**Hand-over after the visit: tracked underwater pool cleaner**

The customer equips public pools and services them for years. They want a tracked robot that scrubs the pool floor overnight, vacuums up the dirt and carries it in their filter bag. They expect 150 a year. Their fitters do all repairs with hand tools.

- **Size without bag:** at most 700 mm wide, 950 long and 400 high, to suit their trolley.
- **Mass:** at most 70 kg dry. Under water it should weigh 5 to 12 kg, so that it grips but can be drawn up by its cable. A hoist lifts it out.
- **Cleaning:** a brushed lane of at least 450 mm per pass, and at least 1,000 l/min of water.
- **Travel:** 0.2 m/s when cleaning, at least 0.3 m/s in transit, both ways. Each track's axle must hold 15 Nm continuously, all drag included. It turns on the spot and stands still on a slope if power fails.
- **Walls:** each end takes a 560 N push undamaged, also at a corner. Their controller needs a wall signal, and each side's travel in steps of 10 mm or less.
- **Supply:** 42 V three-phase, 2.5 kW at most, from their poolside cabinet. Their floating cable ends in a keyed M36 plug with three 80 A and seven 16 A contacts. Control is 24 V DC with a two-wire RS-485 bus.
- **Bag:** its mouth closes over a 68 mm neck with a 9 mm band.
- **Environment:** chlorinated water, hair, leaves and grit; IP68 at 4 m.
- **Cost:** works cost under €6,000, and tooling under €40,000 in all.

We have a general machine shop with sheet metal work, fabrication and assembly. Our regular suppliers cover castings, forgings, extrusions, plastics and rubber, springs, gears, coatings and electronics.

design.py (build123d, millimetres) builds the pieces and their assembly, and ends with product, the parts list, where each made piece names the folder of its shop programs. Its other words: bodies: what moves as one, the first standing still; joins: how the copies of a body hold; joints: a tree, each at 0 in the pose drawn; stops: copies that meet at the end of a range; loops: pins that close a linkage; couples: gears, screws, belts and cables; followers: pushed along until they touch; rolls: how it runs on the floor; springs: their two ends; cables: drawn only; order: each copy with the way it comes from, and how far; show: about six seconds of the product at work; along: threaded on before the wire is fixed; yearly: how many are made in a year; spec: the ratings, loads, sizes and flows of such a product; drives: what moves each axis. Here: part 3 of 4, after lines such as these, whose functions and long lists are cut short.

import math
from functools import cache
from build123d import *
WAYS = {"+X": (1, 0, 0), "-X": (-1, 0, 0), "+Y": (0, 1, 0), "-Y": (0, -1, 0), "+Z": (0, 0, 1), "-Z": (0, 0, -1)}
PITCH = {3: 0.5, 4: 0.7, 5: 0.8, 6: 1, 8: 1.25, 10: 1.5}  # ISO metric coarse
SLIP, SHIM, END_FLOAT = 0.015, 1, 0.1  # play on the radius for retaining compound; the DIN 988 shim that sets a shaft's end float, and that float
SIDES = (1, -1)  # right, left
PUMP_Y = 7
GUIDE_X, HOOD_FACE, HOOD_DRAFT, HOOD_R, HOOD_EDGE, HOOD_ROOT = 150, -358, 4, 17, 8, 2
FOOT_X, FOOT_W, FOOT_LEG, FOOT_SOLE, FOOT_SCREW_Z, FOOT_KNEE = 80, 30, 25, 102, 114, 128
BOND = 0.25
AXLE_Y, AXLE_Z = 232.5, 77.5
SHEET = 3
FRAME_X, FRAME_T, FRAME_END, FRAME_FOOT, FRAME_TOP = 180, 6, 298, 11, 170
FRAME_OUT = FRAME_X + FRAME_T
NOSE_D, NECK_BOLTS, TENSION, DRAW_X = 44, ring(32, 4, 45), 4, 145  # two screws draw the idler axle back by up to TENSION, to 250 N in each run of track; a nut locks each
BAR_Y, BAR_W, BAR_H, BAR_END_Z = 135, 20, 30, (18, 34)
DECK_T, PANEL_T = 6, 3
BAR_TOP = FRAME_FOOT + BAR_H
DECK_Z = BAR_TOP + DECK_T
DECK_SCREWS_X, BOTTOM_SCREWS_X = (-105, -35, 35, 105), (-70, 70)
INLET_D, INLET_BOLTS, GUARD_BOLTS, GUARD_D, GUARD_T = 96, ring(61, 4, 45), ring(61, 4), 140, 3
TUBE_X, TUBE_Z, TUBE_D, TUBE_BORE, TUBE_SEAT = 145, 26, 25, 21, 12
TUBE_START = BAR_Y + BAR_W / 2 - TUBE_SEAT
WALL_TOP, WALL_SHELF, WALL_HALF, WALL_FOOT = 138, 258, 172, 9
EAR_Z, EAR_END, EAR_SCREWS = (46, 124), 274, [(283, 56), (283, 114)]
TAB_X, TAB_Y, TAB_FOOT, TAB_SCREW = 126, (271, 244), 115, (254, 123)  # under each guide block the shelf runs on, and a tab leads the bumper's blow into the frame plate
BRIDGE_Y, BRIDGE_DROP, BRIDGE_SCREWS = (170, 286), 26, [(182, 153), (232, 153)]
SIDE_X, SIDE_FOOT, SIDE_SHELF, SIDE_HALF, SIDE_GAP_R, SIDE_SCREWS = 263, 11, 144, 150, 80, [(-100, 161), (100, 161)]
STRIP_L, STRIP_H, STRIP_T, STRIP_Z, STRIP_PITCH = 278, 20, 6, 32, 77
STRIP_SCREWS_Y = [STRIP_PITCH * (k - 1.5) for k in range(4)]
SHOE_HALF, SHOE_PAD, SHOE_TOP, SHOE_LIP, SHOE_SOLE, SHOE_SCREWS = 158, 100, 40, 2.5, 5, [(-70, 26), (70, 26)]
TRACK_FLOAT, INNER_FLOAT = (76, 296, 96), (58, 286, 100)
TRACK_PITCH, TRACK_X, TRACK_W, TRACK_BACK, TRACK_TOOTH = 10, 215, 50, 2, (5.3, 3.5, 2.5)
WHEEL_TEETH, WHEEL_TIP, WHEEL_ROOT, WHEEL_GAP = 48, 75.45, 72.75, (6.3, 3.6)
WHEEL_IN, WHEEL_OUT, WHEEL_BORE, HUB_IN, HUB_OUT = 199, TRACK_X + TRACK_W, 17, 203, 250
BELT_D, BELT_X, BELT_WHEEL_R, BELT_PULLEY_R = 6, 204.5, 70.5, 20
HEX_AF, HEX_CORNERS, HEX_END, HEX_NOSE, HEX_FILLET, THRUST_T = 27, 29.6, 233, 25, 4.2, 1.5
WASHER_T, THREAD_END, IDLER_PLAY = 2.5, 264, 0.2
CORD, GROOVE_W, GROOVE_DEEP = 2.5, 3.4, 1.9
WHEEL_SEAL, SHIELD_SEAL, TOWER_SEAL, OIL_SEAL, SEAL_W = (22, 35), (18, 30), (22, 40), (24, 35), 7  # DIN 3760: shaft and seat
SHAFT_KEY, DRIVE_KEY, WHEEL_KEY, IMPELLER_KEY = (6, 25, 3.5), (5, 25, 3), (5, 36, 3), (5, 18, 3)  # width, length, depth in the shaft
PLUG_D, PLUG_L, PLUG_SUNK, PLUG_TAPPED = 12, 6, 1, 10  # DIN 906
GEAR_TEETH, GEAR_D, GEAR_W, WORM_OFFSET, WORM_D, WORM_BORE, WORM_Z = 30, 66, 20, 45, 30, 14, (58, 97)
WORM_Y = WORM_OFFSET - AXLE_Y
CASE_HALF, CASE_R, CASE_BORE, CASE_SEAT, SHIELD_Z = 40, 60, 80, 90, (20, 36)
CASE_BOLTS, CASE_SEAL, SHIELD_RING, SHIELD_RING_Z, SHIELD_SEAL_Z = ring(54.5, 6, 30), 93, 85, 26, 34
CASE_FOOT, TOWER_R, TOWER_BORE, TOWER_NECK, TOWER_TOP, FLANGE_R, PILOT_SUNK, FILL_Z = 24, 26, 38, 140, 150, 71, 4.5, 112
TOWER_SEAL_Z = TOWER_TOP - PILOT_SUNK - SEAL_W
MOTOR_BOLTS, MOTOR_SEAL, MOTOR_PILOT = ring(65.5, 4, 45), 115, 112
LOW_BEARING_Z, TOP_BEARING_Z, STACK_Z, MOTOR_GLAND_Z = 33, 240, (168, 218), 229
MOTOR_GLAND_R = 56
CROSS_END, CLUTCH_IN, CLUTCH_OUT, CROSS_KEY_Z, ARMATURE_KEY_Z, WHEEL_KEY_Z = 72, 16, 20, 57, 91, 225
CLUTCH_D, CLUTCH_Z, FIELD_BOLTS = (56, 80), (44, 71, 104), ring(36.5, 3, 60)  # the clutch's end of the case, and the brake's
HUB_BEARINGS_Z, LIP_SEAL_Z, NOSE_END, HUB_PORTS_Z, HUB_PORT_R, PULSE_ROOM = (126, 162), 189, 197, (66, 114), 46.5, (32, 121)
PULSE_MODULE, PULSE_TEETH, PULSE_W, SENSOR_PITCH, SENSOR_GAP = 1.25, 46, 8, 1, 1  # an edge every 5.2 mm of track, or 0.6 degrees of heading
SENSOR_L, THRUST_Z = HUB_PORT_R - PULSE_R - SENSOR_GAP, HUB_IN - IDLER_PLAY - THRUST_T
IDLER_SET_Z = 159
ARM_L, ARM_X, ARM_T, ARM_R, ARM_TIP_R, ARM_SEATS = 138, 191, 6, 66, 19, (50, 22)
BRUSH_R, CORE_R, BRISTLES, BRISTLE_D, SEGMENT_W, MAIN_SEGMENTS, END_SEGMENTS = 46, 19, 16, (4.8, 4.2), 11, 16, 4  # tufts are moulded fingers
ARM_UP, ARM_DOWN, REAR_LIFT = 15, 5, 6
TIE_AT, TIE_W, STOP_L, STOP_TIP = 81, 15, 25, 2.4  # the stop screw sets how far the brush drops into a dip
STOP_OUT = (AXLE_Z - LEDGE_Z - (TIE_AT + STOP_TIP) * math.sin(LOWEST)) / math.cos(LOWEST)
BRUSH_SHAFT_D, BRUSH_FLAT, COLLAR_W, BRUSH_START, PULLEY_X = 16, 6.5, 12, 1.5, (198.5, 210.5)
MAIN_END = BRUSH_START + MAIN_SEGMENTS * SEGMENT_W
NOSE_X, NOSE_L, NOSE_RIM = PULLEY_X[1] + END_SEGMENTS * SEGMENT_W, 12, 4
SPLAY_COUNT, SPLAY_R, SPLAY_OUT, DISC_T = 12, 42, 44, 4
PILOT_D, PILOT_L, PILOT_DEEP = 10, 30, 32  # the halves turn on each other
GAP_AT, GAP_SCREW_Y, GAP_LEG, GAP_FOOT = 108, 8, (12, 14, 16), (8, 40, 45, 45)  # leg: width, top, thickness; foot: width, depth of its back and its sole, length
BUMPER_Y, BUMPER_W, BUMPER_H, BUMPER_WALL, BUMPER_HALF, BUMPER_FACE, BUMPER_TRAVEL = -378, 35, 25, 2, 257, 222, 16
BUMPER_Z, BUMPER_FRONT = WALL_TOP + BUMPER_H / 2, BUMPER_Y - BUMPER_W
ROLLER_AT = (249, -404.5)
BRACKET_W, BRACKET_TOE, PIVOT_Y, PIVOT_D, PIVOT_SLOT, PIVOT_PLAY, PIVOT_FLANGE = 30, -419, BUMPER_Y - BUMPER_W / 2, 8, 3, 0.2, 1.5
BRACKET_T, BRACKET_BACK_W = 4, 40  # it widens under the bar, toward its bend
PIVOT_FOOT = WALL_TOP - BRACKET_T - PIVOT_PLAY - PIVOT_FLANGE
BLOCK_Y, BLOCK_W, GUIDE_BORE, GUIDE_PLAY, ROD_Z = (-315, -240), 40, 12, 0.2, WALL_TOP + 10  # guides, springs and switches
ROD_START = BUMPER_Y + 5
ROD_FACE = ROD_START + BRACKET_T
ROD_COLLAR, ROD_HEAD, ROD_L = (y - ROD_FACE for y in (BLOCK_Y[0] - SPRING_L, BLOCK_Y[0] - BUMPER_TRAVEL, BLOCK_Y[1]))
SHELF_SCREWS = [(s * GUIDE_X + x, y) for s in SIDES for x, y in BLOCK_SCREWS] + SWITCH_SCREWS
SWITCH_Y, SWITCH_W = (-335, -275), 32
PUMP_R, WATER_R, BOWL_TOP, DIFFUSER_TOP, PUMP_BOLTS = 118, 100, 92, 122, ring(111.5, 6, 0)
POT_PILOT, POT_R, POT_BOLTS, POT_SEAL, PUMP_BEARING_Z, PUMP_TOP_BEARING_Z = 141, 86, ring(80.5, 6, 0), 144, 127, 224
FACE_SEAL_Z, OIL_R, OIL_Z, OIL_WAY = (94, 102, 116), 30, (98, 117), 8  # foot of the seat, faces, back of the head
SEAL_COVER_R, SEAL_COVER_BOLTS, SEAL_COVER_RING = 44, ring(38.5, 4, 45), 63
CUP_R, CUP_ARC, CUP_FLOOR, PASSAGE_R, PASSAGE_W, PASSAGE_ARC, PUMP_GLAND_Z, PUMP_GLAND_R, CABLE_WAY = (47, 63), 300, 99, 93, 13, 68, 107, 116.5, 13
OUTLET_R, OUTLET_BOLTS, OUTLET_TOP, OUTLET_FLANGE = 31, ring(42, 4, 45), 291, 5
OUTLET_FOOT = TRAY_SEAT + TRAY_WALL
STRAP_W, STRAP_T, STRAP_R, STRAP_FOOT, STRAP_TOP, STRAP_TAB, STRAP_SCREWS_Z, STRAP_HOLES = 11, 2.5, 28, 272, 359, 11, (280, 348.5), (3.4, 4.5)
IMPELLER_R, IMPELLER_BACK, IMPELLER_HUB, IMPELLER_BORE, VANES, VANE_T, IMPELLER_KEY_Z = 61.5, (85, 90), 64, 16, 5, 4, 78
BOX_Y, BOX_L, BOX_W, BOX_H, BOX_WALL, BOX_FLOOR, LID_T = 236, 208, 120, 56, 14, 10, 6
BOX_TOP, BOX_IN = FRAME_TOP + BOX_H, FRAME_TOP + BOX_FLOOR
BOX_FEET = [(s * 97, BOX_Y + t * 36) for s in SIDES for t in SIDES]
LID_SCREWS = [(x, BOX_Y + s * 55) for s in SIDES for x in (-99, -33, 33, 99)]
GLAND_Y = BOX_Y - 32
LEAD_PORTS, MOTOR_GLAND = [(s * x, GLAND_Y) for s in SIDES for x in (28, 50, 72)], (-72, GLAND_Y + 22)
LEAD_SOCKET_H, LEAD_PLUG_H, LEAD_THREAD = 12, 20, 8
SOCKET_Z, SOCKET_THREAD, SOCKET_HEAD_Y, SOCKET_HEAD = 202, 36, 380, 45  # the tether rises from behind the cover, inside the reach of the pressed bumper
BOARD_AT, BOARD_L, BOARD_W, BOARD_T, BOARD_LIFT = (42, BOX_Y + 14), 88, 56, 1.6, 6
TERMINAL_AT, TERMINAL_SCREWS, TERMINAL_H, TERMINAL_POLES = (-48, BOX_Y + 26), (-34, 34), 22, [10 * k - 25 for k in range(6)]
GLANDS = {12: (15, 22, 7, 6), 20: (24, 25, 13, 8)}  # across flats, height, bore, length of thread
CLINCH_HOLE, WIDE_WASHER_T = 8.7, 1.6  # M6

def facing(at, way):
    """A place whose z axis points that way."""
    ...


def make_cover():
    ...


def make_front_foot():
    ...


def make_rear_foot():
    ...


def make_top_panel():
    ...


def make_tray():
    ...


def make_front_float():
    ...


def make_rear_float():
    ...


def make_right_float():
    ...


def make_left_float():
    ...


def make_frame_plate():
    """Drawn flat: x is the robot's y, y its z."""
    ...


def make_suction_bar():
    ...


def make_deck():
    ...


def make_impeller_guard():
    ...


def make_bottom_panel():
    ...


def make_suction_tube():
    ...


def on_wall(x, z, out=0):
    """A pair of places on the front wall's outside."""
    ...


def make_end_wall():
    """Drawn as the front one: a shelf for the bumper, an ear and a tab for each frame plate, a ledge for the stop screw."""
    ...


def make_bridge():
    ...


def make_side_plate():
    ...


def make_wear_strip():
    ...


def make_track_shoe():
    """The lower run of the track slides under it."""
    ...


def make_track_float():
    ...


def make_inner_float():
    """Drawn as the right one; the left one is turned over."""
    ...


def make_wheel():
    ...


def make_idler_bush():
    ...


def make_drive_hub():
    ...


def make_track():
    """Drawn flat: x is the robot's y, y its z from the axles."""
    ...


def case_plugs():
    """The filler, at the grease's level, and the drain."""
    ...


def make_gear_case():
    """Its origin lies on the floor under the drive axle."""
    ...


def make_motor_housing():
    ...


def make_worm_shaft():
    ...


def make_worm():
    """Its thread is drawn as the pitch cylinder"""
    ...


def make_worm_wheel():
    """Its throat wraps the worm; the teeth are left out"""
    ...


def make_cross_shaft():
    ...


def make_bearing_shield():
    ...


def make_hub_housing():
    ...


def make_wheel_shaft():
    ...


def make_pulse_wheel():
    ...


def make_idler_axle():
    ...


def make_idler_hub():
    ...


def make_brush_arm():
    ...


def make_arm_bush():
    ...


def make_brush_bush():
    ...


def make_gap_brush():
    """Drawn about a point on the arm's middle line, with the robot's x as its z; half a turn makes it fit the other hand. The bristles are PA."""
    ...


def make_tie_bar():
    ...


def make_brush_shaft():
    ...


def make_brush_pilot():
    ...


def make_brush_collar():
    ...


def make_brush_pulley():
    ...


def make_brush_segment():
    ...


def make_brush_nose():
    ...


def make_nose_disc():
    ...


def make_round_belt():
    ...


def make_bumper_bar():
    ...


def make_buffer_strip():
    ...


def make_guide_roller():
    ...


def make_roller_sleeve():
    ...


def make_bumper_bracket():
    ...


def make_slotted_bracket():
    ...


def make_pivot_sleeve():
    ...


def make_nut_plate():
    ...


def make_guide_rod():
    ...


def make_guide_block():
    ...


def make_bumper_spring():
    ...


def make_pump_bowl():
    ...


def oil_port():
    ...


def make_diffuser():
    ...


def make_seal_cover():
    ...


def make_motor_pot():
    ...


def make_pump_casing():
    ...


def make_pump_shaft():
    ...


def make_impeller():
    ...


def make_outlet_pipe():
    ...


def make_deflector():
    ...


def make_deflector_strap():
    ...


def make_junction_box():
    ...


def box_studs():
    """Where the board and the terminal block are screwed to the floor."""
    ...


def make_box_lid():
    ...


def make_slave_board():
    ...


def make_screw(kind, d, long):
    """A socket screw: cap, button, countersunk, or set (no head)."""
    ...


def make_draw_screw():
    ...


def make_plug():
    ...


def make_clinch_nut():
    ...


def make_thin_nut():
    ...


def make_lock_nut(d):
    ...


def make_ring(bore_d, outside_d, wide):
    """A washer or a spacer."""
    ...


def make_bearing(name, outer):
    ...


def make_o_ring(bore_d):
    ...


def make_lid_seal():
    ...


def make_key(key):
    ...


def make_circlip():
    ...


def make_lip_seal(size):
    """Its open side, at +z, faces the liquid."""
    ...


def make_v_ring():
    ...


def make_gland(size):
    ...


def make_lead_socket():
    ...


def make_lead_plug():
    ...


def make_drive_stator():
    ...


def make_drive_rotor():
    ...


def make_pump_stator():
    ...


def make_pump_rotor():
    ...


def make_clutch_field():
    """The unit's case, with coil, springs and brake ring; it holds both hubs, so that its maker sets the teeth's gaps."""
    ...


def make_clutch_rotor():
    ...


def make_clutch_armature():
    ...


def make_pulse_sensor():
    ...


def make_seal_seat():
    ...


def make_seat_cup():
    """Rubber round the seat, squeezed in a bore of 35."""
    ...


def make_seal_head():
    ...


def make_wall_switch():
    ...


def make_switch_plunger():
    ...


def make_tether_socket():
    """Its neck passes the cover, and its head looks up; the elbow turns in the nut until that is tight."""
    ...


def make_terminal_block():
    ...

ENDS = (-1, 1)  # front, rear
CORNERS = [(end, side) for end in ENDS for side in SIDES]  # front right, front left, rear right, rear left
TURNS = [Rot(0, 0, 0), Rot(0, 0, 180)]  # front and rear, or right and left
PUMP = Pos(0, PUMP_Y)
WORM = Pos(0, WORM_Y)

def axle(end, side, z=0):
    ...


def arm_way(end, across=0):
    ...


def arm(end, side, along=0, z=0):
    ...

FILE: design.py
def tie(end, z=0):
    return Plane(origin=Vector(0, end * AXLE_Y, AXLE_Z) + arm_way(end) * TIE_AT, x_dir=(1, 0, 0), z_dir=arm_way(end, 90)).location * Pos(0, 0, z)


def brush(end, side, z=0):
    return arm(end, side, ARM_L, z) * Rot(0, 0, 180 + 4)


def on_frame(places, x, inward=False, sides=SIDES):
    return [facing((s * x, y, z), (-s if inward else s, 0, 0)) for s in sides for y, z in places]


def on_hubs(places, z, corners=CORNERS[:2]):
    return [axle(*c) * Pos(x, y, z) for c in corners for x, y in places]


def upright(places, z, at=Location(), down=False):
    return [at * Pos(x, y, z) * Rot(180 * down, 0, 0) for x, y in places]


OUTWARD, OVER = Rot(0, 90, 0), Rot(180, 0, 0)
GUIDES = [turn * Pos(s * GUIDE_X, 0) for turn in TURNS for s in SIDES]
PIVOTS = [at * Pos(0, PIVOT_Y) for at in GUIDES]
ROLLERS = [turn * Pos(s * ROLLER_AT[0], ROLLER_AT[1]) for turn in TURNS for s in SIDES]
EARS, TABS = ([(end * y, z) for end in ENDS for y, z in places] for places in (EAR_SCREWS, [TAB_SCREW]))
DRIVE_BEARINGS = [axle(-1, s, SHIELD_Z[0]) for s in SIDES]
HUB_BEARINGS = [axle(-1, s, z) for s in SIDES for z in HUB_BEARINGS_Z]
WORM_BEARINGS = [WORM * Pos(0, 0, z) for z in (LOW_BEARING_Z, TOP_BEARING_Z)]
HUB_PORTS = [[axle(-1, s, z) * Pos(HUB_PORT_R, 0) * OUTWARD for s in SIDES] for z in HUB_PORTS_Z]
MOTOR = WORM * TURNS[1]
MOTOR_PORT = MOTOR * Pos(MOTOR_GLAND_R, 0, MOTOR_GLAND_Z) * OUTWARD
PUMP_PORT = PUMP * facing((0, PUMP_GLAND_R, PUMP_GLAND_Z), "+Y")
WHEELS = [axle(end, s) * Rot(0, 0, -180 / WHEEL_TEETH * (end > 0)) for end, s in CORNERS]
FEET = [Plane.YZ.offset(s * FOOT_X - FOOT_W / 2).location for s in SIDES]

FOOT_SCREWS = [turn * at for turn in TURNS for at in on_wall(FOOT_X, FOOT_SCREW_Z)]
PLUGGED = [*[Pos(0, -AXLE_Y) * at for at in case_plugs()], PUMP * oil_port()]
COLLARS = [brush(*c, MAIN_END) for c in CORNERS]
SEGMENTS_X = [BRUSH_START + SEGMENT_W * (k + 0.5) for k in range(MAIN_SEGMENTS)] + [PULLEY_X[1] + SEGMENT_W * (k + 0.5) for k in range(END_SEGMENTS)]
BOARD_STUDS, TERMINAL_STUDS = box_studs()[:4], box_studs()[4:]

if __name__ == "__main__":
    assembly = Compound(children=[
        Location() * make_cover(),  # Cover-1
        Pos(0, 0, BOND / 2) * make_top_panel(),  # Top panel-1
        PUMP * make_tray(),  # Tray-1
        *[TURNS[1] * at * make_front_foot() for at in FEET],  # Front foot
        *[at * make_rear_foot() for at in FEET],  # Rear foot
        *[at * Pos(0, 0, FOOT_LEG) * make_ring(6.4, 18, WIDE_WASHER_T) for at in FOOT_SCREWS],  # Foot washer
        *[at * Pos(0, 0, FOOT_LEG + WIDE_WASHER_T) * make_screw("button", 6, 35) for at in FOOT_SCREWS],  # Foot screw
        *[at * Pos(0, 0, -SHEET) * OVER * make_clinch_nut() for at in FOOT_SCREWS],  # Foot nut
        Location() * make_right_float(),  # Right float-1
        Location() * make_left_float(),  # Left float-1
        Location() * make_front_float(),  # Front float-1
        Location() * make_rear_float(),  # Rear float-1
        PUMP * make_outlet_pipe(),  # Outlet pipe-1
        PUMP * make_deflector(),  # Deflector-1
        *[PUMP * turn * make_deflector_strap() for turn in TURNS],  # Deflector strap
        *[PUMP * turn * facing((0, 34, STRAP_SCREWS_Z[0]), "+Y") * make_screw("countersunk", 3, 12) for turn in TURNS],  # Strap screw
        *[PUMP * turn * facing((0, STRAP_R, STRAP_SCREWS_Z[0]), "-Y") * make_lock_nut(3) for turn in TURNS],  # Strap nut
        *[PUMP * turn * facing((0, STRAP_R + STRAP_T, STRAP_SCREWS_Z[1]), "+Y") * make_screw("button", 4, 12) for turn in TURNS],  # Deflector screw
        *[at * make_screw("countersunk", 5, 20) for at in upright(OUTLET_BOLTS, OUTLET_FOOT + OUTLET_FLANGE, PUMP)],  # Outlet screw

        *[Plane.YZ.offset(x).location * make_frame_plate() for x in (FRAME_X, -FRAME_OUT)],  # Frame plate
        *[turn * Pos(0, -BAR_Y) * make_suction_bar() for turn in TURNS],  # Suction bar
        *[at * make_screw("button", 5, 16) for at in on_frame([(end * BAR_Y, z) for end in ENDS for z in BAR_END_Z], FRAME_OUT)],  # Bar screw
        Pos(0, 0, BAR_TOP) * make_deck(),  # Deck-1
        *[at * make_screw("button", 5, 16) for at in upright([(x, end * BAR_Y) for end in ENDS for x in DECK_SCREWS_X], DECK_Z)],  # Deck screw
        Pos(0, 0, FRAME_FOOT - PANEL_T) * make_bottom_panel(),  # Bottom panel-1
        *[at * make_screw("button", 5, 12) for at in upright([(x, end * BAR_Y) for end in ENDS for x in BOTTOM_SCREWS_X], FRAME_FOOT - PANEL_T, down=True)],  # Bottom screw
        *[facing((s * TUBE_X, end * TUBE_START, TUBE_Z), (0, end, 0)) * make_suction_tube() for end, s in CORNERS],  # Suction tube
        *[turn * make_end_wall() for turn in TURNS],  # End wall
        *[at * make_screw("button", 5, 16) for at in on_frame(EARS, FRAME_OUT) + on_frame(TABS, FRAME_OUT)],  # Wall screw
        *[at * make_lock_nut(5) for at in on_frame(EARS, FRAME_X - SHEET, True) + on_frame(TABS, FRAME_X - SHEET, True)],  # Wall nut
        Location() * make_bridge(),  # Bridge-1
        *[at * make_screw("button", 5, 16) for at in on_frame(BRIDGE_SCREWS, FRAME_OUT)],  # Bridge screw
        *[at * make_lock_nut(5) for at in on_frame(BRIDGE_SCREWS, FRAME_X - SHEET, True)],  # Bridge nut
        *[turn * make_side_plate() for turn in TURNS],  # Side plate
        *[at * make_screw("button", 5, 16) for at in on_frame(SIDE_SCREWS, FRAME_OUT + SHEET)],  # Side screw
        *[at * make_lock_nut(5) for at in on_frame(SIDE_SCREWS, FRAME_X, True)],  # Side nut
        *[turn * Plane.YZ.offset(SIDE_X + SHEET).location * Pos(0, STRIP_Z) * make_wear_strip() for turn in TURNS],  # Wear strip
        *[at * make_screw("countersunk", 4, 25) for at in on_frame([(y, STRIP_Z) for y in STRIP_SCREWS_Y], SIDE_X + SHEET + STRIP_T)],  # Strip screw
        *[turn * make_track_shoe() for turn in TURNS],  # Track shoe
        *[at * make_screw("button", 5, 25) for at in on_frame(SHOE_SCREWS, FRAME_X, True)],  # Shoe screw
        *[turn * Pos(SIDE_X - TRACK_FLOAT[0] / 2, 0, SHOE_TOP) * make_track_float() for turn in TURNS],  # Track float
        *[Pos(0, 0, DECK_Z) * at * make_inner_float() for at in (Location(), Pos(0, 0, INNER_FLOAT[2]) * Rot(0, 180, 0))],  # Inner float

        Pos(0, -AXLE_Y) * make_gear_case(),  # Gear case-1
        *[at * Pos(0, 0, -PLUG_SUNK) * make_plug() for at in PLUGGED],  # Filler plug
        axle(-1, 1) * make_cross_shaft(),  # Cross shaft-1
        axle(-1, 1) * make_worm_wheel(),  # Worm wheel-1
        *[at * Pos(10 - SHAFT_KEY[2], 0) * make_key(SHAFT_KEY) for at in [axle(-1, 1), *[axle(-1, s, ARMATURE_KEY_Z) for s in SIDES]]],  # Shaft key
        *[at * Pos(d / 2 - DRIVE_KEY[2], 0) * make_key(DRIVE_KEY) for at, d in [*[(axle(-1, s, CROSS_KEY_Z), CLUTCH_IN) for s in SIDES], (WORM * Pos(0, 0, AXLE_Z), WORM_BORE)]],  # Drive key
        WORM * make_worm_shaft(),  # Worm shaft-1
        WORM * make_worm(),  # Worm-1
        WORM * Pos(0, 0, TOWER_SEAL_Z + SEAL_W) * OVER * make_lip_seal(TOWER_SEAL),  # Tower seal-1
        WORM * make_drive_rotor(),  # Drive rotor-1
        WORM * make_drive_stator(),  # Drive stator-1
        MOTOR * make_motor_housing(),  # Motor housing-1
        *[at * make_bearing("6201", False) for at in WORM_BEARINGS],  # Worm bearing inner
        *[at * make_bearing("6201", True) for at in WORM_BEARINGS],  # Worm bearing outer
        WORM * Pos(0, 0, TOP_BEARING_Z + 10) * make_ring(22, 31.9, SHIM),  # Worm shim-1
        WORM * Pos(0, 0, TOWER_TOP - GROOVE_DEEP / 2) * make_o_ring(MOTOR_SEAL),  # Motor O-ring-1
        *[at * make_screw("cap", 5, 16) for at in upright(MOTOR_BOLTS, TOWER_TOP + 8, WORM)],  # Motor screw
        *[axle(-1, s) * make_bearing_shield() for s in SIDES],  # Bearing shield
        *[axle(-1, s, SHIELD_RING_Z) * make_o_ring(SHIELD_RING) for s in SIDES],  # Shield O-ring
        *[axle(-1, s, SHIELD_SEAL_Z + SEAL_W) * OVER * make_lip_seal(SHIELD_SEAL) for s in SIDES],  # Shield seal
        *[at * make_bearing("6004", False) for at in DRIVE_BEARINGS],  # Drive bearing inner
        *[at * make_bearing("6004", True) for at in DRIVE_BEARINGS],  # Drive bearing outer
        *[axle(-1, s) * make_clutch_field() for s in SIDES],  # Clutch field
        *[axle(-1, s) * make_clutch_rotor() for s in SIDES],  # Clutch rotor
        *[axle(-1, s) * make_clutch_armature() for s in SIDES],  # Clutch armature
        *[at * OVER * make_screw("cap", 4, 45) for at in on_hubs(FIELD_BOLTS, CLUTCH_Z[1])],  # Field screw
        *[axle(-1, s) * make_hub_housing() for s in SIDES],  # Hub housing
        *[axle(-1, s, CASE_HALF - GROOVE_DEEP / 2) * make_o_ring(CASE_SEAL) for s in SIDES],  # Hub O-ring
        *[at * make_screw("cap", 5, 16) for at in on_hubs(CASE_BOLTS, CASE_HALF + 8)],  # Hub screw
        *[axle(-1, s) * make_wheel_shaft() for s in SIDES],  # Wheel shaft
        *[at * make_bearing("6005", False) for at in HUB_BEARINGS],  # Hub bearing inner
        *[at * make_bearing("6005", True) for at in HUB_BEARINGS],  # Hub bearing outer
        *[axle(-1, s) * make_pulse_wheel() for s in SIDES],  # Pulse wheel
        *[axle(-1, s, HUB_BEARINGS_Z[0] - 1.8) * make_circlip() for s in SIDES],  # Circlip
        *[axle(-1, s, LIP_SEAL_Z) * make_lip_seal(WHEEL_SEAL) for s in SIDES],  # Lip seal
        *[at * make_ring(25, 34.9, SHIM) for at in [*[axle(-1, s, NOSE_END - SHIM) for s in SIDES], PUMP * Pos(0, 0, PUMP_TOP_BEARING_Z + 11)]],  # Shim ring
        *[axle(-1, s, NOSE_END) * make_v_ring() for s in SIDES],  # V-ring
        *[at * make_pulse_sensor() for at in HUB_PORTS[1]],  # Pulse sensor
        *[at * make_screw("button", 5, 16) for at in on_hubs(NECK_BOLTS, FRAME_OUT, CORNERS)],  # Neck screw
        *[axle(1, s) * make_idler_hub() for s in SIDES],  # Idler hub
        axle(1, 1) * make_idler_axle(),  # Idler axle-1
        *[axle(1, s, IDLER_SET_Z) * Pos(18, 0) * OUTWARD * make_screw("set", 6, 8) for s in SIDES],  # Axle screw
        *[TURNS[1] * at * make_draw_screw() for at in on_wall(DRAW_X, AXLE_Z)],  # Draw screw
        *[TURNS[1] * at * OVER * make_thin_nut() for at in on_wall(DRAW_X, AXLE_Z, -SHEET)],  # Draw nut
        *[axle(1, s, THRUST_Z) * make_ring(WHEEL_BORE, 30, THRUST_T) for s in SIDES],  # Thrust washer
        *[axle(-1, s, WHEEL_KEY_Z) * Pos(WHEEL_BORE / 2 - WHEEL_KEY[2], 0) * make_key(WHEEL_KEY) for s in SIDES],  # Wheel key
        *[at * make_wheel() for at in WHEELS],  # Wheel
        *[at * make_drive_hub() for at in WHEELS[:2]],  # Drive hub
        *[at * make_idler_bush() for at in WHEELS[2:]],  # Idler bush
        *[axle(end, s, HUB_OUT + IDLER_PLAY * (end > 0)) * make_ring(10.5, 30, WASHER_T) for end, s in CORNERS],  # Wheel washer
        *[axle(end, s, HUB_OUT + IDLER_PLAY * (end > 0) + WASHER_T) * make_lock_nut(10) for end, s in CORNERS],  # Wheel nut
        *[Plane.YZ.offset(x).location * Pos(0, AXLE_Z) * make_track() for x in (TRACK_X, -WHEEL_OUT)],  # Track

        *[arm(*c, 0, ARM_X) * make_brush_arm() for c in CORNERS],  # Brush arm
        *[arm(*c) * make_arm_bush() for c in CORNERS],  # Arm bush
        *[arm(*c, ARM_L) * make_brush_bush() for c in CORNERS],  # Brush bush
        *[tie(end) * make_tie_bar() for end in ENDS],  # Tie bar
        *[arm(*c, TIE_AT, ARM_X + ARM_T) * make_screw("button", 6, 20) for c in CORNERS],  # Tie screw
        *[arm(end, s, GAP_AT) * Rot(0, 0, 180 * (end * s < 0)) * make_gap_brush() for end, s in CORNERS],  # Gap brush
        *[arm(*c, GAP_AT, ARM_X + ARM_T) * Pos(0, s * GAP_SCREW_Y) * make_screw("button", 5, 16) for c in CORNERS for s in SIDES],  # Gap screw
        *[tie(end, STOP_L - STOP_OUT) * make_screw("set", 6, STOP_L) for end in ENDS],  # Stop screw
        *[tie(end, TIE_W / 2) * make_thin_nut() for end in ENDS],  # Stop nut
        *[brush(*c) * make_brush_shaft() for c in CORNERS],  # Brush shaft
        *[brush(end, 1) * make_brush_pilot() for end in ENDS],  # Brush pilot
        *[at * make_brush_collar() for at in COLLARS],  # Brush collar
        *[at * Pos(BRUSH_FLAT + 12, 0, COLLAR_W / 2) * OUTWARD * make_screw("set", 5, 12) for at in COLLARS],  # Collar screw
        *[brush(*c, x) * make_brush_segment() for c in CORNERS for x in SEGMENTS_X],  # Brush segment
        *[brush(*c) * make_brush_pulley() for c in CORNERS],  # Brush pulley
        *[brush(*c, BELT_X) * Pos(BRUSH_FLAT + 10, 0) * OUTWARD * make_screw("set", 5, 10) for c in CORNERS],  # Pulley screw
        *[brush(*c, NOSE_X) * make_brush_nose() for c in CORNERS],  # Brush nose
        *[brush(*c, NOSE_X + NOSE_L - DISC_T) * make_nose_disc() for c in CORNERS],  # Nose disc
        *[brush(*c, NOSE_X + NOSE_L) * make_screw("countersunk", 5, 16) for c in CORNERS],  # Nose screw
        *[arm(*c, 0, BELT_X) * make_round_belt() for c in CORNERS],  # Round belt

        *[turn * make_bumper_bar() for turn in TURNS],  # Bumper bar
        *[turn * Pos(0, BUMPER_FRONT, WALL_TOP) * Rot(0, 0, 180) * make_buffer_strip() for turn in TURNS],  # Buffer strip
        *[at * Pos(0, 0, WALL_TOP + BUMPER_WALL) * make_guide_roller() for at in ROLLERS],  # Guide roller
        *[at * Pos(0, 0, WALL_TOP + BUMPER_WALL) * make_roller_sleeve() for at in ROLLERS],  # Roller sleeve
        *[at * Pos(0, 0, WALL_TOP + BUMPER_H) * make_screw("cap", 5, 35) for at in ROLLERS],  # Roller screw
        *[at * Pos(0, 0, WALL_TOP) * OVER * make_lock_nut(5) for at in ROLLERS],  # Roller nut
        *[at * make_bumper_bracket() for at in GUIDES[::2]],  # Bumper bracket
        *[at * make_slotted_bracket() for at in GUIDES[1::2]],  # Slotted bracket
        *[at * make_pivot_sleeve() for at in PIVOTS],  # Pivot sleeve
        *[at * Pos(0, 0, WALL_TOP + BUMPER_WALL) * make_nut_plate() for at in GUIDES],  # Nut plate
        *[at * Pos(0, 0, PIVOT_FOOT) * OVER * make_screw("button", 5, 16) for at in PIVOTS],  # Bracket screw
        *[at * facing((0, ROD_FACE, ROD_Z), "+Y") * make_guide_rod() for at in GUIDES],  # Guide rod
        *[at * facing((0, ROD_START, ROD_Z), "-Y") * make_screw("button", 5, 12) for at in GUIDES],  # Rod screw
        *[at * facing((0, BLOCK_Y[1], ROD_Z), "+Y") * make_ring(5.3, 15, 1.2) for at in GUIDES],  # Stop washer
        *[at * facing((0, BLOCK_Y[1] + 1.2, ROD_Z), "+Y") * make_screw("button", 5, 12) for at in GUIDES],  # Washer screw
        *[at * make_guide_block() for at in GUIDES],  # Guide block
        *[at * facing((0, ROD_FACE + ROD_COLLAR, ROD_Z), "+Y") * make_bumper_spring() for at in GUIDES],  # Bumper spring
        *[turn * make_wall_switch() for turn in TURNS],  # Wall switch
        *[turn * facing((0, BUMPER_Y, ROD_Z), "+Y") * make_switch_plunger() for turn in TURNS],  # Switch plunger
        *[at * make_screw("cap", 4, 30) for turn in TURNS for at in upright(SHELF_SCREWS, WALL_TOP + 20, turn)],  # Shelf screw
        *[at * make_lock_nut(4) for turn in TURNS for at in upright(SHELF_SCREWS, WALL_TOP - SHEET, turn, True)],  # Shelf nut

        PUMP * make_pump_bowl(),  # Pump bowl-1
        PUMP * Pos(0, 0, BAR_TOP - GUARD_T) * make_impeller_guard(),  # Impeller guard-1
        *[at * make_screw("button", 5, 16) for at in upright(GUARD_BOLTS, BAR_TOP - GUARD_T, PUMP, True)],  # Guard screw
        *[at * make_screw("button", 5, 16) for at in upright(INLET_BOLTS, BAR_TOP, PUMP, True)],  # Inlet screw
        PUMP * make_diffuser(),  # Diffuser-1
        PUMP * make_motor_pot(),  # Motor pot-1
        PUMP * Pos(0, 0, DIFFUSER_TOP - GROOVE_DEEP / 2) * make_o_ring(POT_SEAL),  # Pot O-ring-1
        *[at * make_screw("cap", 5, 16) for at in upright(POT_BOLTS, DIFFUSER_TOP + 8, PUMP)],  # Pot screw
        PUMP * make_pump_casing(),  # Pump casing-1
        *[at * make_screw("cap", 5, 45) for at in upright(PUMP_BOLTS, DIFFUSER_TOP + 8, PUMP)],  # Casing screw
        PUMP * make_pump_stator(),  # Pump stator-1
        PUMP * make_pump_rotor(),  # Pump rotor-1
        PUMP * make_pump_shaft(),  # Pump shaft-1
        PUMP * Pos(0, 0, PUMP_BEARING_Z) * make_bearing("6005", False),  # Pump bearing inner-1
        PUMP * Pos(0, 0, PUMP_BEARING_Z) * make_bearing("6005", True),  # Pump bearing outer-1
        PUMP * Pos(0, 0, PUMP_TOP_BEARING_Z) * make_bearing("6202", False),  # Top bearing inner-1
        PUMP * Pos(0, 0, PUMP_TOP_BEARING_Z) * make_bearing("6202", True),  # Top bearing outer-1
        PUMP * Pos(0, 0, OIL_Z[1] + SEAL_W) * OVER * make_lip_seal(OIL_SEAL),  # Oil seal-1
        PUMP * make_seal_cover(),  # Seal cover-1
        PUMP * Pos(0, 0, OIL_Z[0] - GROOVE_DEEP / 2) * make_o_ring(SEAL_COVER_RING),  # Cover O-ring-1
        *[at * make_screw("countersunk", 4, 16) for at in upright(SEAL_COVER_BOLTS, BOWL_TOP, PUMP, True)],  # Cover screw
        PUMP * make_seal_seat(),  # Seal seat-1
        PUMP * make_seat_cup(),  # Seat cup-1
        PUMP * make_seal_head(),  # Seal head-1
        PUMP * make_impeller(),  # Impeller-1
        PUMP * Pos(IMPELLER_BORE / 2 - IMPELLER_KEY[2], 0, IMPELLER_KEY_Z) * make_key(IMPELLER_KEY),  # Impeller key-1
        PUMP * Pos(0, 0, IMPELLER_HUB - 4) * make_ring(10.5, 25, 4),  # Impeller washer-1
        PUMP * Pos(0, 0, IMPELLER_HUB - 4) * OVER * make_lock_nut(10),  # Impeller nut-1

        Location() * make_junction_box(),  # Junction box-1
        *[at * make_screw("button", 5, 12) for at in upright(BOX_FEET, FRAME_TOP - SHEET, down=True)],  # Box screw
        Pos(0, 0, BOX_TOP) * make_box_lid(),  # Box lid-1
        Pos(0, 0, BOX_TOP - GROOVE_DEEP / 2) * make_lid_seal(),  # Lid O-ring-1
        *[at * make_screw("cap", 4, 16) for at in upright(LID_SCREWS, BOX_TOP + LID_T)],  # Lid screw
        Pos(*BOARD_AT, BOX_IN + BOARD_LIFT) * make_slave_board(),  # Slave board-1
        *[at * make_ring(3.2, 6, BOARD_LIFT) for at in upright(BOARD_STUDS, BOX_IN)],  # Board spacer
        *[at * make_screw("cap", 3, 12) for at in upright(BOARD_STUDS, BOX_IN + BOARD_LIFT + BOARD_T)],  # Board screw
        Pos(*TERMINAL_AT, BOX_IN) * make_terminal_block(),  # Terminal block-1
        *[at * make_screw("cap", 3, 10) for at in upright(TERMINAL_STUDS, BOX_IN + 5)],  # Terminal screw
        Location() * make_tether_socket(),  # Tether socket-1
        *[at * make_lead_socket() for at in upright(LEAD_PORTS, FRAME_TOP, down=True)],  # Lead socket
        *[at * make_lead_plug() for at in upright(LEAD_PORTS, FRAME_TOP - LEAD_SOCKET_H, down=True)],  # Lead plug
        *[at * make_gland(12) for at in [*upright([MOTOR_GLAND], FRAME_TOP, down=True), MOTOR_PORT, *HUB_PORTS[0]]],  # Gland
        *[at * make_gland(20) for at in [*upright([(0, GLAND_Y)], FRAME_TOP, down=True), PUMP_PORT]],  # Pump gland
    ])


def made(name, material, finish, **more):
    return {name: {"folder": name.lower().replace(" ", "_"), "material": material, "finish": finish, **more}}


def thread(male, d, start, end, pitch=None):
    return {"male": male, "d": d, "pitch": pitch or PITCH[d], "from": list(start), "to": list(end)}


def unit(name, material, finish, grams, **more):
    return {"bought": name, "material": material, "finish": finish, "grams": grams, **more}


ALU, SHEET_ALU, CAST_ALU, A4, POM = "aluminium 6061-T6", "aluminium 5052-H32", "aluminium A356", "stainless steel 316", "acetal (POM)"
# What is finished as aluminium and meets the water is anodised, with only its dry seats masked
DARK, BLACK, WHITE, PALE, GREY = "#38393b paint", "#1d1d1f plastic", "#f2f2f0 plastic", "#cfd0d0 plastic", "#69707a paint"
# Screws that have no lock nut are set with medium thread locker, but for those that pass through ABS, which it would craze
STANDARD = {
    "ISO7380 M4x12": ["Deflector screw"], "ISO7380 M5x12": ["Bottom screw", "Rod screw", "Washer screw", "Box screw"],
    "ISO7380 M5x16": ["Bar screw", "Deck screw", "Wall screw", "Bridge screw", "Side screw", "Neck screw", "Inlet screw", "Guard screw", "Bracket screw", "Gap screw"], "ISO7380 M5x25": ["Shoe screw"], "ISO7380 M6x20": ["Tie screw"], "ISO7380 M6x35": ["Foot screw"],
    "ISO4762 M3x10": ["Terminal screw"], "ISO4762 M3x12": ["Board screw"], "ISO4762 M4x16": ["Lid screw"], "ISO4762 M4x30": ["Shelf screw"], "ISO4762 M4x45": ["Field screw"],
    "ISO4762 M5x16": ["Motor screw", "Hub screw", "Pot screw"], "ISO4762 M5x35": ["Roller screw"], "ISO4762 M5x45": ["Casing screw"], "ISO4017 M6x80": ["Draw screw"],
    "ISO10642 M3x12": ["Strap screw"], "ISO10642 M4x16": ["Cover screw"], "ISO10642 M4x25": ["Strip screw"], "ISO10642 M5x16": ["Nose screw"], "ISO10642 M5x20": ["Outlet screw"],
    "ISO4026 M5x12": ["Collar screw"], "ISO4026 M5x10": ["Pulley screw"], "ISO4026 M6x8": ["Axle screw"], "ISO4026 M6x25": ["Stop screw"],
    "ISO10511 M3": ["Strap nut"], "ISO10511 M4": ["Shelf nut"], "ISO7040 M5": ["Wall nut", "Bridge nut", "Side nut", "Roller nut"], "ISO7040 M10": ["Wheel nut", "Impeller nut"], "ISO4035 M6": ["Stop nut", "Draw nut"], "CLINCH M6": ["Foot nut"],
}
DRIVE_MOTOR = "frameless induction motor, 4 poles, 3 x 42 V, 250 W, 1400 rpm, with thermal switch"
PUMP_MOTOR = "frameless induction motor, 2 poles, 3 x 42 V, 1700 W, 2800 rpm, with thermal switch"
WORM_SET = "worm reducer set 30:1, centres 45, module 2, 39 Nm: hardened and ground worm, throated CuSn12Ni wheel"
CLUTCH = "encased electromagnetic tooth clutch with spring-applied tooth brake on its output, 24 V 19 W, 50 Nm"
FACE_SEAL, SWITCH = "mechanical face seal 20 mm, silicon carbide, NBR bellows", "plunger limit switch IP68 24 V, 20 mm overtravel"
PIECES = {
    **made("Cover", "ABS", "#f2b705 plastic"), **made("Top panel", "ABS", BLACK), **made("Tray", "ABS", PALE), **made("Front foot", "ABS", BLACK), **made("Rear foot", "ABS", BLACK),
    **made("Right float", "foam", WHITE), **made("Left float", "foam", WHITE), **made("Front float", "foam", WHITE), **made("Rear float", "foam", WHITE),  # all floats are closed-cell, 50 kg/m3
    **made("Track float", "foam", WHITE), **made("Inner float", "foam", WHITE),
    **made("Outlet pipe", "PVC", "#59606b plastic"), **made("Deflector", POM, BLACK), **made("Deflector strap", A4, "stainless steel"),
    **made("Frame plate", SHEET_ALU, DARK), **made("Suction bar", ALU, "aluminium"), **made("Deck", SHEET_ALU, "aluminium"), **made("Bottom panel", SHEET_ALU, "aluminium"),
    **made("Suction tube", "PVC", "#59606b plastic"), **made("End wall", SHEET_ALU, DARK), **made("Bridge", SHEET_ALU, "aluminium"), **made("Side plate", SHEET_ALU, DARK),
    **made("Wear strip", "HDPE", WHITE), **made("Track shoe", "HDPE", PALE),
    **made("Gear case", CAST_ALU, GREY), **made("Motor housing", CAST_ALU, GREY), **made("Hub housing", CAST_ALU, GREY), **made("Bearing shield", ALU, "aluminium"),
    **made("Cross shaft", "steel C45", "blackened steel"), **made("Worm shaft", "alloy steel 42CrMo4", "blackened steel"), **made("Wheel shaft", A4, "chrome"), **made("Drive hub", A4, "stainless steel"),
    **made("Pulse wheel", "mild steel S235", "zinc steel"), **made("Idler bush", POM, BLACK), **made("Idler hub", ALU, "aluminium"), **made("Idler axle", A4, "stainless steel"), **made("Wheel", POM, BLACK),
    **made("Brush arm", SHEET_ALU, "#85898d paint"), **made("Gap brush", POM, BLACK), **made("Arm bush", POM, BLACK), **made("Brush bush", POM, PALE), **made("Tie bar", ALU, DARK), **made("Brush shaft", A4, "stainless steel"),
    **made("Brush pilot", "phosphor bronze", "bronze"), **made("Brush collar", POM, PALE), **made("Brush pulley", POM, PALE), **made("Brush segment", "TPU", PALE), **made("Brush nose", "TPU", PALE), **made("Nose disc", A4, "stainless steel"),
    **made("Bumper bar", "aluminium 6063-T6", GREY), **made("Buffer strip", "PVC", "#69707a plastic"), **made("Guide roller", POM, WHITE), **made("Roller sleeve", A4, "stainless steel"),
    **made("Bumper bracket", A4, "stainless steel"), **made("Slotted bracket", A4, "stainless steel"), **made("Pivot sleeve", "phosphor bronze", "bronze"), **made("Nut plate", A4, "stainless steel"),
    **made("Guide rod", A4, "stainless steel"), **made("Guide block", POM, BLACK), **made("Bumper spring", "stainless steel 304", DARK),
    **made("Pump bowl", CAST_ALU, GREY), **made("Impeller guard", A4, "stainless steel"), **made("Diffuser", ALU, "aluminium"), **made("Motor pot", CAST_ALU, GREY), **made("Pump casing", CAST_ALU, GREY),
    **made("Seal cover", ALU, "aluminium"), **made("Pump shaft", A4, "chrome"), **made("Impeller", A4, "stainless steel"),
    **made("Junction box", ALU, "aluminium"), **made("Box lid", SHEET_ALU, "aluminium"), **made("Slave board", "FR4", "green"),
    **{name: {"bought": size, "material": A4, "finish": "stainless steel"} for size, names in STANDARD.items() for name in names},
    **{f"{name} bearing {part}": {"bought": f"BEARING {size}"} for name, size in (("Worm", 6201), ("Drive", 6004), ("Hub", 6005), ("Pump", 6005), ("Top", 6202)) for part in ("inner", "outer")},
    **{f"{name} O-ring": {"bought": f"ORING {size}x{CORD}", "material": "rubber NBR"} for name, size in (("Motor", MOTOR_SEAL), ("Hub", CASE_SEAL), ("Shield", SHIELD_RING), ("Cover", SEAL_COVER_RING))},
    "Pot O-ring": {"bought": f"ORING {POT_SEAL}x{CORD}", "material": "rubber EPDM"},
    **{f"{name} seal": unit(f"shaft seal {shaft} x {seat} x {SEAL_W} NBR", "rubber NBR", "black rubber", 7)
       for name, (shaft, seat) in (("Lip", WHEEL_SEAL), ("Shield", SHIELD_SEAL), ("Tower", TOWER_SEAL), ("Oil", OIL_SEAL))},
    "Lid O-ring": unit("O-ring 173 x 2.5 EPDM", "rubber EPDM", "black rubber", 3),
    "Drive stator": unit(DRIVE_MOTOR, "electrical steel M400-50A", "copper", 2640), "Drive rotor": unit(DRIVE_MOTOR, "electrical steel M400-50A", "steel", 1020),
    "Pump stator": unit(PUMP_MOTOR, "electrical steel M400-50A", "copper", 5600), "Pump rotor": unit(PUMP_MOTOR, "electrical steel M400-50A", "steel", 1350),
    "Worm": unit(WORM_SET, "case-hardening steel 16MnCr5", "steel", 195), "Worm wheel": unit(WORM_SET, "phosphor bronze", "bronze", 590),
    "Clutch field": unit(CLUTCH, "mild steel S235", "blackened steel", 1150), "Clutch rotor": unit(CLUTCH, "steel C45", "zinc steel", 170), "Clutch armature": unit(CLUTCH, "steel C45", "zinc steel", 145),
    "Seal seat": unit(FACE_SEAL, "ceramic", "black", 8), "Seat cup": unit(FACE_SEAL, "rubber NBR", "black rubber", 3), "Seal head": unit(FACE_SEAL, "rubber NBR", "black rubber", 28),
    "Filler plug": unit("taper plug DIN 906 M12 x 1.5, with thread sealant", A4, "stainless steel", 4, threads=[thread(True, PLUG_D, (0, 0, 0), (0, 0, -PLUG_L), 1.5)]),
    "Wall switch": unit(SWITCH, "PBT-GF30", "#3b3a42 plastic", 70), "Switch plunger": unit(SWITCH, "PBT-GF30", "#3b3a42 plastic", 6),
    "Pulse sensor": unit("Hall gear-tooth sensor M12 x 1 with sealing nut, IP68, 24 V, NPN open collector", A4, "stainless steel", 28, threads=[thread(True, 12, (0, 0, 0), (0, 0, -SENSOR_L), SENSOR_PITCH)]),
    "Track": unit("endless timing belt 50 T10 1410 with K6 guide, corded polyurethane", "TPU", "#b4b7b9 plastic", 345),
    "Round belt": unit("endless round belt 6 x 540, polyurethane", "TPU", "#2f7d46 plastic", 20),  # stretched by 7%
    "V-ring": unit("V-ring seal 22 NBR", "rubber NBR", "black rubber", 2), "Thrust washer": unit("support ring DIN 988 17 x 30 x 1.5", A4, "stainless steel", 5.7),
    "Shim ring": unit("shim ring DIN 988 25 x 35 x 1", A4, "stainless steel", 3.7), "Worm shim": unit("shim ring DIN 988 22 x 32 x 1", A4, "stainless steel", 3.3),  # the V-rings run on the first two
    "Circlip": unit("circlip DIN 472 47 x 1.75", "spring steel", "blackened steel", 6, flexible=True),
    "Shaft key": unit("parallel key DIN 6885 A 6 x 6 x 25", "steel C45", "steel", 7), "Drive key": unit("parallel key DIN 6885 A 5 x 5 x 25", "steel C45", "steel", 5),
    "Wheel key": unit("parallel key DIN 6885 A 5 x 5 x 36", A4, "stainless steel", 7), "Impeller key": unit("parallel key DIN 6885 A 5 x 5 x 18", A4, "stainless steel", 3),
    "Impeller washer": unit("thick washer DIN 7349 M10", A4, "stainless steel", 12), "Foot washer": unit("wide washer ISO 7093 M6", A4, "stainless steel", 2.8),
    "Wheel washer": unit("wide washer ISO 7093 M10", A4, "stainless steel", 12), "Stop washer": unit("wide washer ISO 7093 M5", A4, "stainless steel", 1.5),
    "Board spacer": unit("nylon spacer 3.2 x 6 x 6", "PA6", WHITE, 0.2), "Terminal block": unit("push-in terminal block, top entry, 6 poles, 16 mm2, 76 A", "PA6 V0", "#8a8a8a plastic", 85),
    "Tether socket": unit("keyed underwater bulkhead socket M36, angled, with O-ring, for a screw-locked plug, 3 x 80 A and 7 x 16 A", A4, "stainless steel", 520,
                          threads=[thread(True, SOCKET_THREAD, (0, BOX_Y + BOX_W / 2, SOCKET_Z), (0, BOX_Y + BOX_W / 2 - BOX_WALL, SOCKET_Z), 1.5)]),
    "Lead socket": unit("keyed panel socket M12, 4 poles, with O-ring and wires, IP68", A4, "stainless steel", 14,
                        threads=[thread(True, 12, (0, 0, 0), (0, 0, -LEAD_THREAD), 1.5), thread(False, 12, (0, 0, LEAD_SOCKET_H), (0, 0, LEAD_SOCKET_H - LEAD_THREAD), 1)]),
    "Lead plug": unit("keyed screw-locked plug M12, 4 poles, moulded on its lead, IP68", "PA6", BLACK, 8, threads=[thread(True, 12, (0, 0, 0), (0, 0, -LEAD_THREAD), 1)]),
    "Gland": unit("cable gland M12 x 1.5 with sealing ring, IP68", "PA6", BLACK, 5, threads=[thread(True, 12, (0, 0, 0), (0, 0, -GLANDS[12][3]), 1.5)]),
    "Pump gland": unit("cable gland M20 x 1.5 with sealing ring, IP68", "PA6", BLACK, 12, threads=[thread(True, 20, (0, 0, 0), (0, 0, -GLANDS[20][3]), 1.5)]),
}


def c(name, *numbers):
    return [f"{name}-{k}" for k in numbers]


def first(name, count, skip=0):
    return c(name, *range(skip + 1, skip + count + 1))


def put(copies, way=None, travel=30, **more):
    copies = [copies] if isinstance(copies, str) else copies
    return {"put": copies, **({"from": list(WAYS.get(way, way)), "travel": travel} if way else {}), **more}


def group(name, steps, way=None, travel=30, **more):
    return [{"group": name, "steps": steps}, put("@" + name, way, travel, **more)]


def bearing(name, k):
    return [f"{name} bearing inner-{k}", f"{name} bearing outer-{k}"]


HANDS, FACES = ("right", "left"), ("front", "rear")
SEGMENTS, COVER_FLOATS = len(SEGMENTS_X), [f"{where} float-1" for where in ("Right", "Left", "Front", "Rear")]
COVER_FEET = first("Front foot", 2) + first("Rear foot", 2)

BODIES = {
    "frame": ["Frame plate-1"],
    "cross shaft": ["Cross shaft-1", "Worm wheel-1", "Shaft key-1", *first("Drive key", 2), *first("Drive bearing inner", 2), *first("Clutch rotor", 2)],
    "drive rotor": ["Worm shaft-1", "Worm-1", "Drive key-3", "Drive rotor-1", *first("Worm bearing inner", 2)],
    "impeller": [f"{name}-1" for name in ("Pump shaft", "Pump rotor", "Pump bearing inner", "Top bearing inner", "Seal head", "Impeller", "Impeller key", "Impeller washer", "Impeller nut")],
}
JOINTS = [
    {"name": "cross shaft", "type": "hinge", "on": "frame", "moves": "cross shaft", "at": [0, -AXLE_Y, AXLE_Z], "axis": [1, 0, 0]},
    {"name": "drive rotor", "type": "hinge", "on": "frame", "moves": "drive rotor", "at": [0, WORM_Y, AXLE_Z], "axis": [0, 0, 1]},
    {"name": "impeller", "type": "hinge", "on": "frame", "moves": "impeller", "at": [0, PUMP_Y, PUMP_BEARING_Z], "axis": [0, 0, 1]},
]
COUPLES = [{"follows": "drive rotor", "drive": "cross shaft", "ratio": -GEAR_TEETH, "between": ["Worm-1", "Worm wheel-1"], "unit": True}]
# On metal seats and on threads, the glue is retaining compound or thread locker
JOINS = [
    *[[a, b, "glue"] for a, b in [("Top panel-1", "Cover-1"), ("Tray-1", "Top panel-1"), *[(copy, "Cover-1") for copy in COVER_FLOATS + COVER_FEET]]],
    *[[f"Suction tube-{k}", f"Suction bar-{(k + 1) // 2}", "glue"] for k in range(1, 5)],
    *[[f"{a}-1", f"{b}-1", "press"] for a, b in [("Drive rotor", "Worm shaft"), ("Drive stator", "Motor housing"), ("Pump rotor", "Pump shaft"), ("Pump stator", "Motor pot"),
                                                 ("Pump bearing inner", "Pump shaft"), ("Top bearing inner", "Pump shaft"), ("Seal head", "Pump shaft"), ("Seal seat", "Seat cup"),
                                                 ("Seat cup", "Seal cover"), ("Oil seal", "Diffuser"), ("Tower seal", "Gear case")]],
    ["Worm shim-1", "Motor housing-1", "glue"], ["Shim ring-3", "Motor pot-1", "glue"],
    ["Worm bearing outer-2", "Motor housing-1", "press"], ["Top bearing outer-1", "Motor pot-1", "press"],  # the housings go on at 80 C, and slide over these rings without force
]
STOPS, SPRINGS, FOLLOWERS, LOOPS = [], [], [], []
for k, (hand, side) in enumerate(zip(HANDS, SIDES), 1):
    BODIES[f"{hand} track"] = [*(f"{name}-{k}" for name in ("Wheel shaft", "Clutch armature", "Pulse wheel", "V-ring", "Wheel key", "Drive hub", "Wheel", "Wheel washer", "Wheel nut")),
                               f"Shaft key-{k + 1}", *c("Hub bearing inner", 2 * k - 1, 2 * k)]
    BODIES[f"{hand} idler"] = [f"Wheel-{k + 2}", f"Idler bush-{k}"]
    JOINTS += [{"name": f"{hand} {part}", "type": "hinge", "on": "frame", "moves": f"{hand} {part}", "at": [side * WHEEL_KEY_Z, end * AXLE_Y, AXLE_Z], "axis": [1, 0, 0]} for part, end in zip(("track", "idler"), ENDS)]
    COUPLES += [{"follows": f"{hand} track", "drive": "cross shaft", "ratio": 1, "between": [f"Clutch armature-{k}", f"Clutch rotor-{k}"]},
                {"follows": f"{hand} idler", "drive": f"{hand} track", "between": [f"Wheel-{k + 2}", f"Wheel-{k}"], "belt": f"Track-{k}"}]
    JOINS += [[f"Worm bearing inner-{k}", "Worm shaft-1", "press"], [f"Drive bearing inner-{k}", "Cross shaft-1", "press"], [f"Pulse wheel-{k}", f"Wheel shaft-{k}", "glue"],
              *[[f"Shield {seal}-{k}", f"Bearing shield-{k}", "press"] for seal in ("seal", "O-ring")],
              *[[copy, f"Wheel shaft-{k}", "press"] for copy in (f"V-ring-{k}", *c("Hub bearing inner", 2 * k - 1, 2 * k))],
              [f"Drive hub-{k}", f"Wheel-{k}", "press"], [f"Idler bush-{k}", f"Wheel-{k + 2}", "press"], [f"Lip seal-{k}", f"Hub housing-{k}", "press"], [f"Shim ring-{k}", f"Hub housing-{k}", "glue"],
              [f"Circlip-{k}", f"Hub housing-{k}", "snap"], [f"Track float-{k}", f"Side plate-{k}", "glue"], [f"Inner float-{k}", "Deck-1", "glue"]]
for e, (face, end) in enumerate(zip(FACES, ENDS), 1):
    pair, lift = (2 * e - 1, 2 * e), REAR_LIFT * (end > 0)
    BODIES[f"{face} arms"] = [*(copy for name in ("Brush arm", "Arm bush", "Brush bush", "Tie screw", "Gap brush", "Round belt") for copy in c(name, *pair)), *first("Gap screw", 4, 4 * e - 4), f"Tie bar-{e}", f"Stop screw-{e}", f"Stop nut-{e}"]
    BODIES[f"{face} bumper"] = [f"Bumper bar-{e}", f"Buffer strip-{e}", *(copy for name in ("Roller sleeve", "Roller screw", "Roller nut", "Pivot sleeve", "Nut plate", "Bracket screw") for copy in c(name, *pair))]
    BODIES[f"{face} plunger"] = [f"Switch plunger-{e}"]
    pivots = [[*list(PIVOTS[k - 1].position)[:2], WALL_TOP - BRACKET_T / 2] for k in pair]
    JOINTS += [{"name": f"{face} arms", "type": "hinge", "on": "frame", "moves": f"{face} arms", "at": [0, end * AXLE_Y, AXLE_Z], "axis": [end, 0, 0], "range": [-ARM_DOWN - lift, ARM_UP - lift],
                "holds_by": "posed" if lift else "load"},  # the floor carries the brush, which drops to its stop only in a dip
               {"name": f"{face} plunger", "type": "slide", "on": "frame", "moves": f"{face} plunger", "at": [0, end * -SWITCH_Y[0], ROD_Z], "axis": [0, -end, 0], "range": [0, BUMPER_TRAVEL + 2]}]
    for k, name, bracket_name in zip(pair, (f"{face} bumper", f"{face} bumper far end"), ("Bumper bracket", "Slotted bracket")):
        x = GUIDES[k - 1].position.X
        BODIES[f"rod {k}"] = [f"{bracket_name}-{e}", *(f"{part}-{k}" for part in ("Guide rod", "Rod screw", "Stop washer", "Washer screw"))]
        JOINTS += [{"name": name, "type": "slide", "on": "frame", "moves": f"rod {k}", "at": [x, end * -BLOCK_Y[0], ROD_Z], "axis": [0, -end, 0], "range": [0, BUMPER_TRAVEL]}]
        STOPS += [{"joint": name, "at": 0, "between": [f"Stop washer-{k}", f"Guide block-{k}"]}, {"joint": name, "at": BUMPER_TRAVEL, "between": [f"Guide rod-{k}", f"Guide block-{k}"]}]
        SPRINGS += [{"copy": f"Bumper spring-{k}", "from": [f"rod {k}", [x, -end * (ROD_FACE + ROD_COLLAR), ROD_Z]], "to": ["frame", [x, -end * BLOCK_Y[0], ROD_Z]]}]
    JOINTS += [{"name": f"{face} bumper swing", "type": "hinge", "on": f"rod {pair[0]}", "moves": f"{face} bumper", "at": pivots[0], "axis": [0, 0, 1]}]
    LOOPS += [{"between": [f"rod {pair[1]}", f"{face} bumper"], "at": pivots[1], "axis": [0, 0, 1], "type": "slot", "along": [1, 0, 0]}]
    STOPS += [{"joint": f"{face} arms", "at": -ARM_DOWN - lift, "between": [f"Stop screw-{e}", f"End wall-{e}"]}, {"joint": f"{face} arms", "at": ARM_UP - lift, "between": [f"Tie bar-{e}", "Frame plate-1"]}]
    FOLLOWERS += [{"joint": f"{face} plunger", "between": [f"Switch plunger-{e}", f"Bumper bar-{e}"], "toward": -1}]
    JOINS += [[f"Buffer strip-{e}", f"Bumper bar-{e}", "glue"], *[[copy, f"End wall-{e}", "press"] for copy in c("Foot nut", *pair)]]
    for k, hand, side in zip(pair, HANDS, SIDES):
        name = f"{face} {hand} brush"
        BODIES[name] = [*(f"{part}-{k}" for part in ("Brush shaft", "Brush collar", "Collar screw", "Brush pulley", "Pulley screw", "Brush nose", "Nose disc", "Nose screw")),
                        *first("Brush segment", SEGMENTS, SEGMENTS * (k - 1)), *[f"Brush pilot-{e}"] * (side > 0)]  # the pilot turns freely in both halves
        BODIES[f"roller {k}"] = [f"Guide roller-{k}"]
        JOINTS += [{"name": name, "type": "hinge", "on": f"{face} arms", "moves": name, "at": list(brush(end, side, ARM_X).position), "axis": [1, 0, 0]},
                   {"name": f"roller {k}", "type": "hinge", "on": f"{face} bumper", "moves": f"roller {k}", "at": [*list(ROLLERS[k - 1].position)[:2], BUMPER_Z], "axis": [0, 0, 1]}]
        COUPLES += [{"follows": name, "drive": f"{hand} {'idler' if end > 0 else 'track'}", "between": [f"Brush pulley-{k}", f"Wheel-{k}"], "belt": f"Round belt-{k}"}]
        JOINS += [[f"{bush}-{k}", f"Brush arm-{k}", "press"] for bush in ("Arm bush", "Brush bush")] + [[f"Nose screw-{k}", f"Brush shaft-{k}", "glue"], [f"Rod screw-{k}", f"Guide rod-{k}", "glue"]]


def hub_steps(k, side):
    # The clutch's lead is drawn through its gland before the hub goes on the gear case
    out, back = (side, 0, 0), (-side, 0, 0)
    shield = [put(f"Bearing shield-{k}"), put(f"Shield seal-{k}", out), put(f"Shield O-ring-{k}", in_place="opened")]
    shaft = [put(f"Wheel shaft-{k}"), put(bearing("Hub", 2 * k - 1), back, 65), put(bearing("Hub", 2 * k), out, 110)]
    hub = [put(f"Hub housing-{k}"), *group(f"wheel shaft {k}", shaft, back, 230), put(f"Circlip-{k}", back, 95), put(f"Pulse wheel-{k}", back, 90), put(f"Shaft key-{k + 1}", path=[[0, 0, 4], [-side * 75, 0, 0]]),
           put([f"Clutch {part}-{k}" for part in ("field", "rotor", "armature")], back, 75), put(first("Field screw", 3, 3 * k - 3), back, 85), put(f"Lip seal-{k}", out, 80), put(f"Shim ring-{k}", out, 80),
           put([f"Pulse sensor-{k}", f"Gland-{2 + k}"], "+Z")]
    return [*group(f"shield {k}", shield, out, 55), put(f"Drive key-{k}", "+Z", 10), put(f"Hub O-ring-{k}", out, 40), *group(f"hub {k}", hub, out, 40), put(first("Hub screw", 6, 6 * k - 6), out, 20)]


def brush_steps(k):
    end, side = CORNERS[k - 1]
    out, back, e, skip = (side, 0, 0), (-side, 0, 0), (k + 1) // 2, SEGMENTS * (k - 1)
    radial, normal = tuple(Plane(brush(end, side)).x_dir), tuple(arm_way(end, 90))
    steps = [put(f"Brush shaft-{k}"), put(f"Brush collar-{k}", back, 195), put(f"Collar screw-{k}", radial, 15),
             *[put(f"Brush segment-{skip + n}", back, SEGMENT_W * n + 2) for n in range(MAIN_SEGMENTS, 0, -1)],
             *group(f"arm {k}", [put(f"Brush arm-{k}"), put([f"Arm bush-{k}", f"Brush bush-{k}"], back, 15), put(f"Gap brush-{k}", back), put(first("Gap screw", 2, 2 * k - 2), out)], out, 80), put(f"Brush pulley-{k}", out, 70), put(f"Pulley screw-{k}", radial, 15),
             *[put(f"Brush segment-{skip + MAIN_SEGMENTS + n}", out, 60) for n in range(1, END_SEGMENTS + 1)], put(f"Brush nose-{k}", out, 15), put(f"Nose disc-{k}", out, 45), put(f"Nose screw-{k}", out, 50)]
    if side < 0:
        return [*group(f"brush {k}", steps, out, 280), put(f"Tie screw-{k}", out)]
    tie_bar = [put(f"Tie bar-{e}"), put(f"Stop screw-{e}", normal), put(f"Stop nut-{e}", normal)]
    return group(f"brush {k}", [*steps, put(f"Brush pilot-{e}", back, PILOT_L + 5), *group(f"tie {e}", tie_bar, back, 10), put(f"Tie screw-{k}", out)], out, 460)


def wall_steps(e, end):
    wall = [put(f"End wall-{e}"), put(c("Foot nut", 2 * e - 1, 2 * e), (0, -end, 0), 10), put(c("Guide block", 2 * e - 1, 2 * e), "+Z"), put([f"Wall switch-{e}", f"Switch plunger-{e}"], "+Z"),
            put(first("Shelf screw", 6, 6 * e - 6), "+Z", 35), put(first("Shelf nut", 6, 6 * e - 6), "-Z", 10)]
    return [*group(f"wall {e}", wall, (0, end, 0), 70), put(c("Suction tube", 2 * e - 1, 2 * e), (0, end, 0), 170)]


def bumper_steps(e, end):
    pair, out, back = (2 * e - 1, 2 * e), (0, end, 0), (0, -end, 0)
    steps = [put(f"Bumper bar-{e}"), put(f"Buffer strip-{e}", out)]
    for k, bracket_name in zip(pair, ("Bumper bracket", "Slotted bracket")):
        steps += [put(f"Nut plate-{k}", (math.copysign(1, ROLLERS[k - 1].position.X), 0, 0), 125)]
        steps += group(f"guide roller {k}", [put(f"Guide roller-{k}"), put(f"Roller sleeve-{k}", "+Z")], (math.copysign(1, ROLLERS[k - 1].position.X), 0, 0), 40)
        steps += group(f"guide {k}", [put(f"{bracket_name}-{e}"), put(f"Guide rod-{k}", back), put(f"Rod screw-{k}", out, 50)], "-Z")
    steps += [put(c("Roller screw", *pair), "+Z", 40), put(c("Roller nut", *pair), "-Z", 15), put(c("Pivot sleeve", *pair), "-Z", 10), put(c("Bracket screw", *pair), "-Z", 20), put(c("Bumper spring", *pair), back, 135)]
    return [*group(f"bumper {e}", steps, out, 135), *[put(c(name, *pair), path=[[0, -end * 90, 0], [0, 0, 100]]) for name in ("Stop washer", "Washer screw")]]
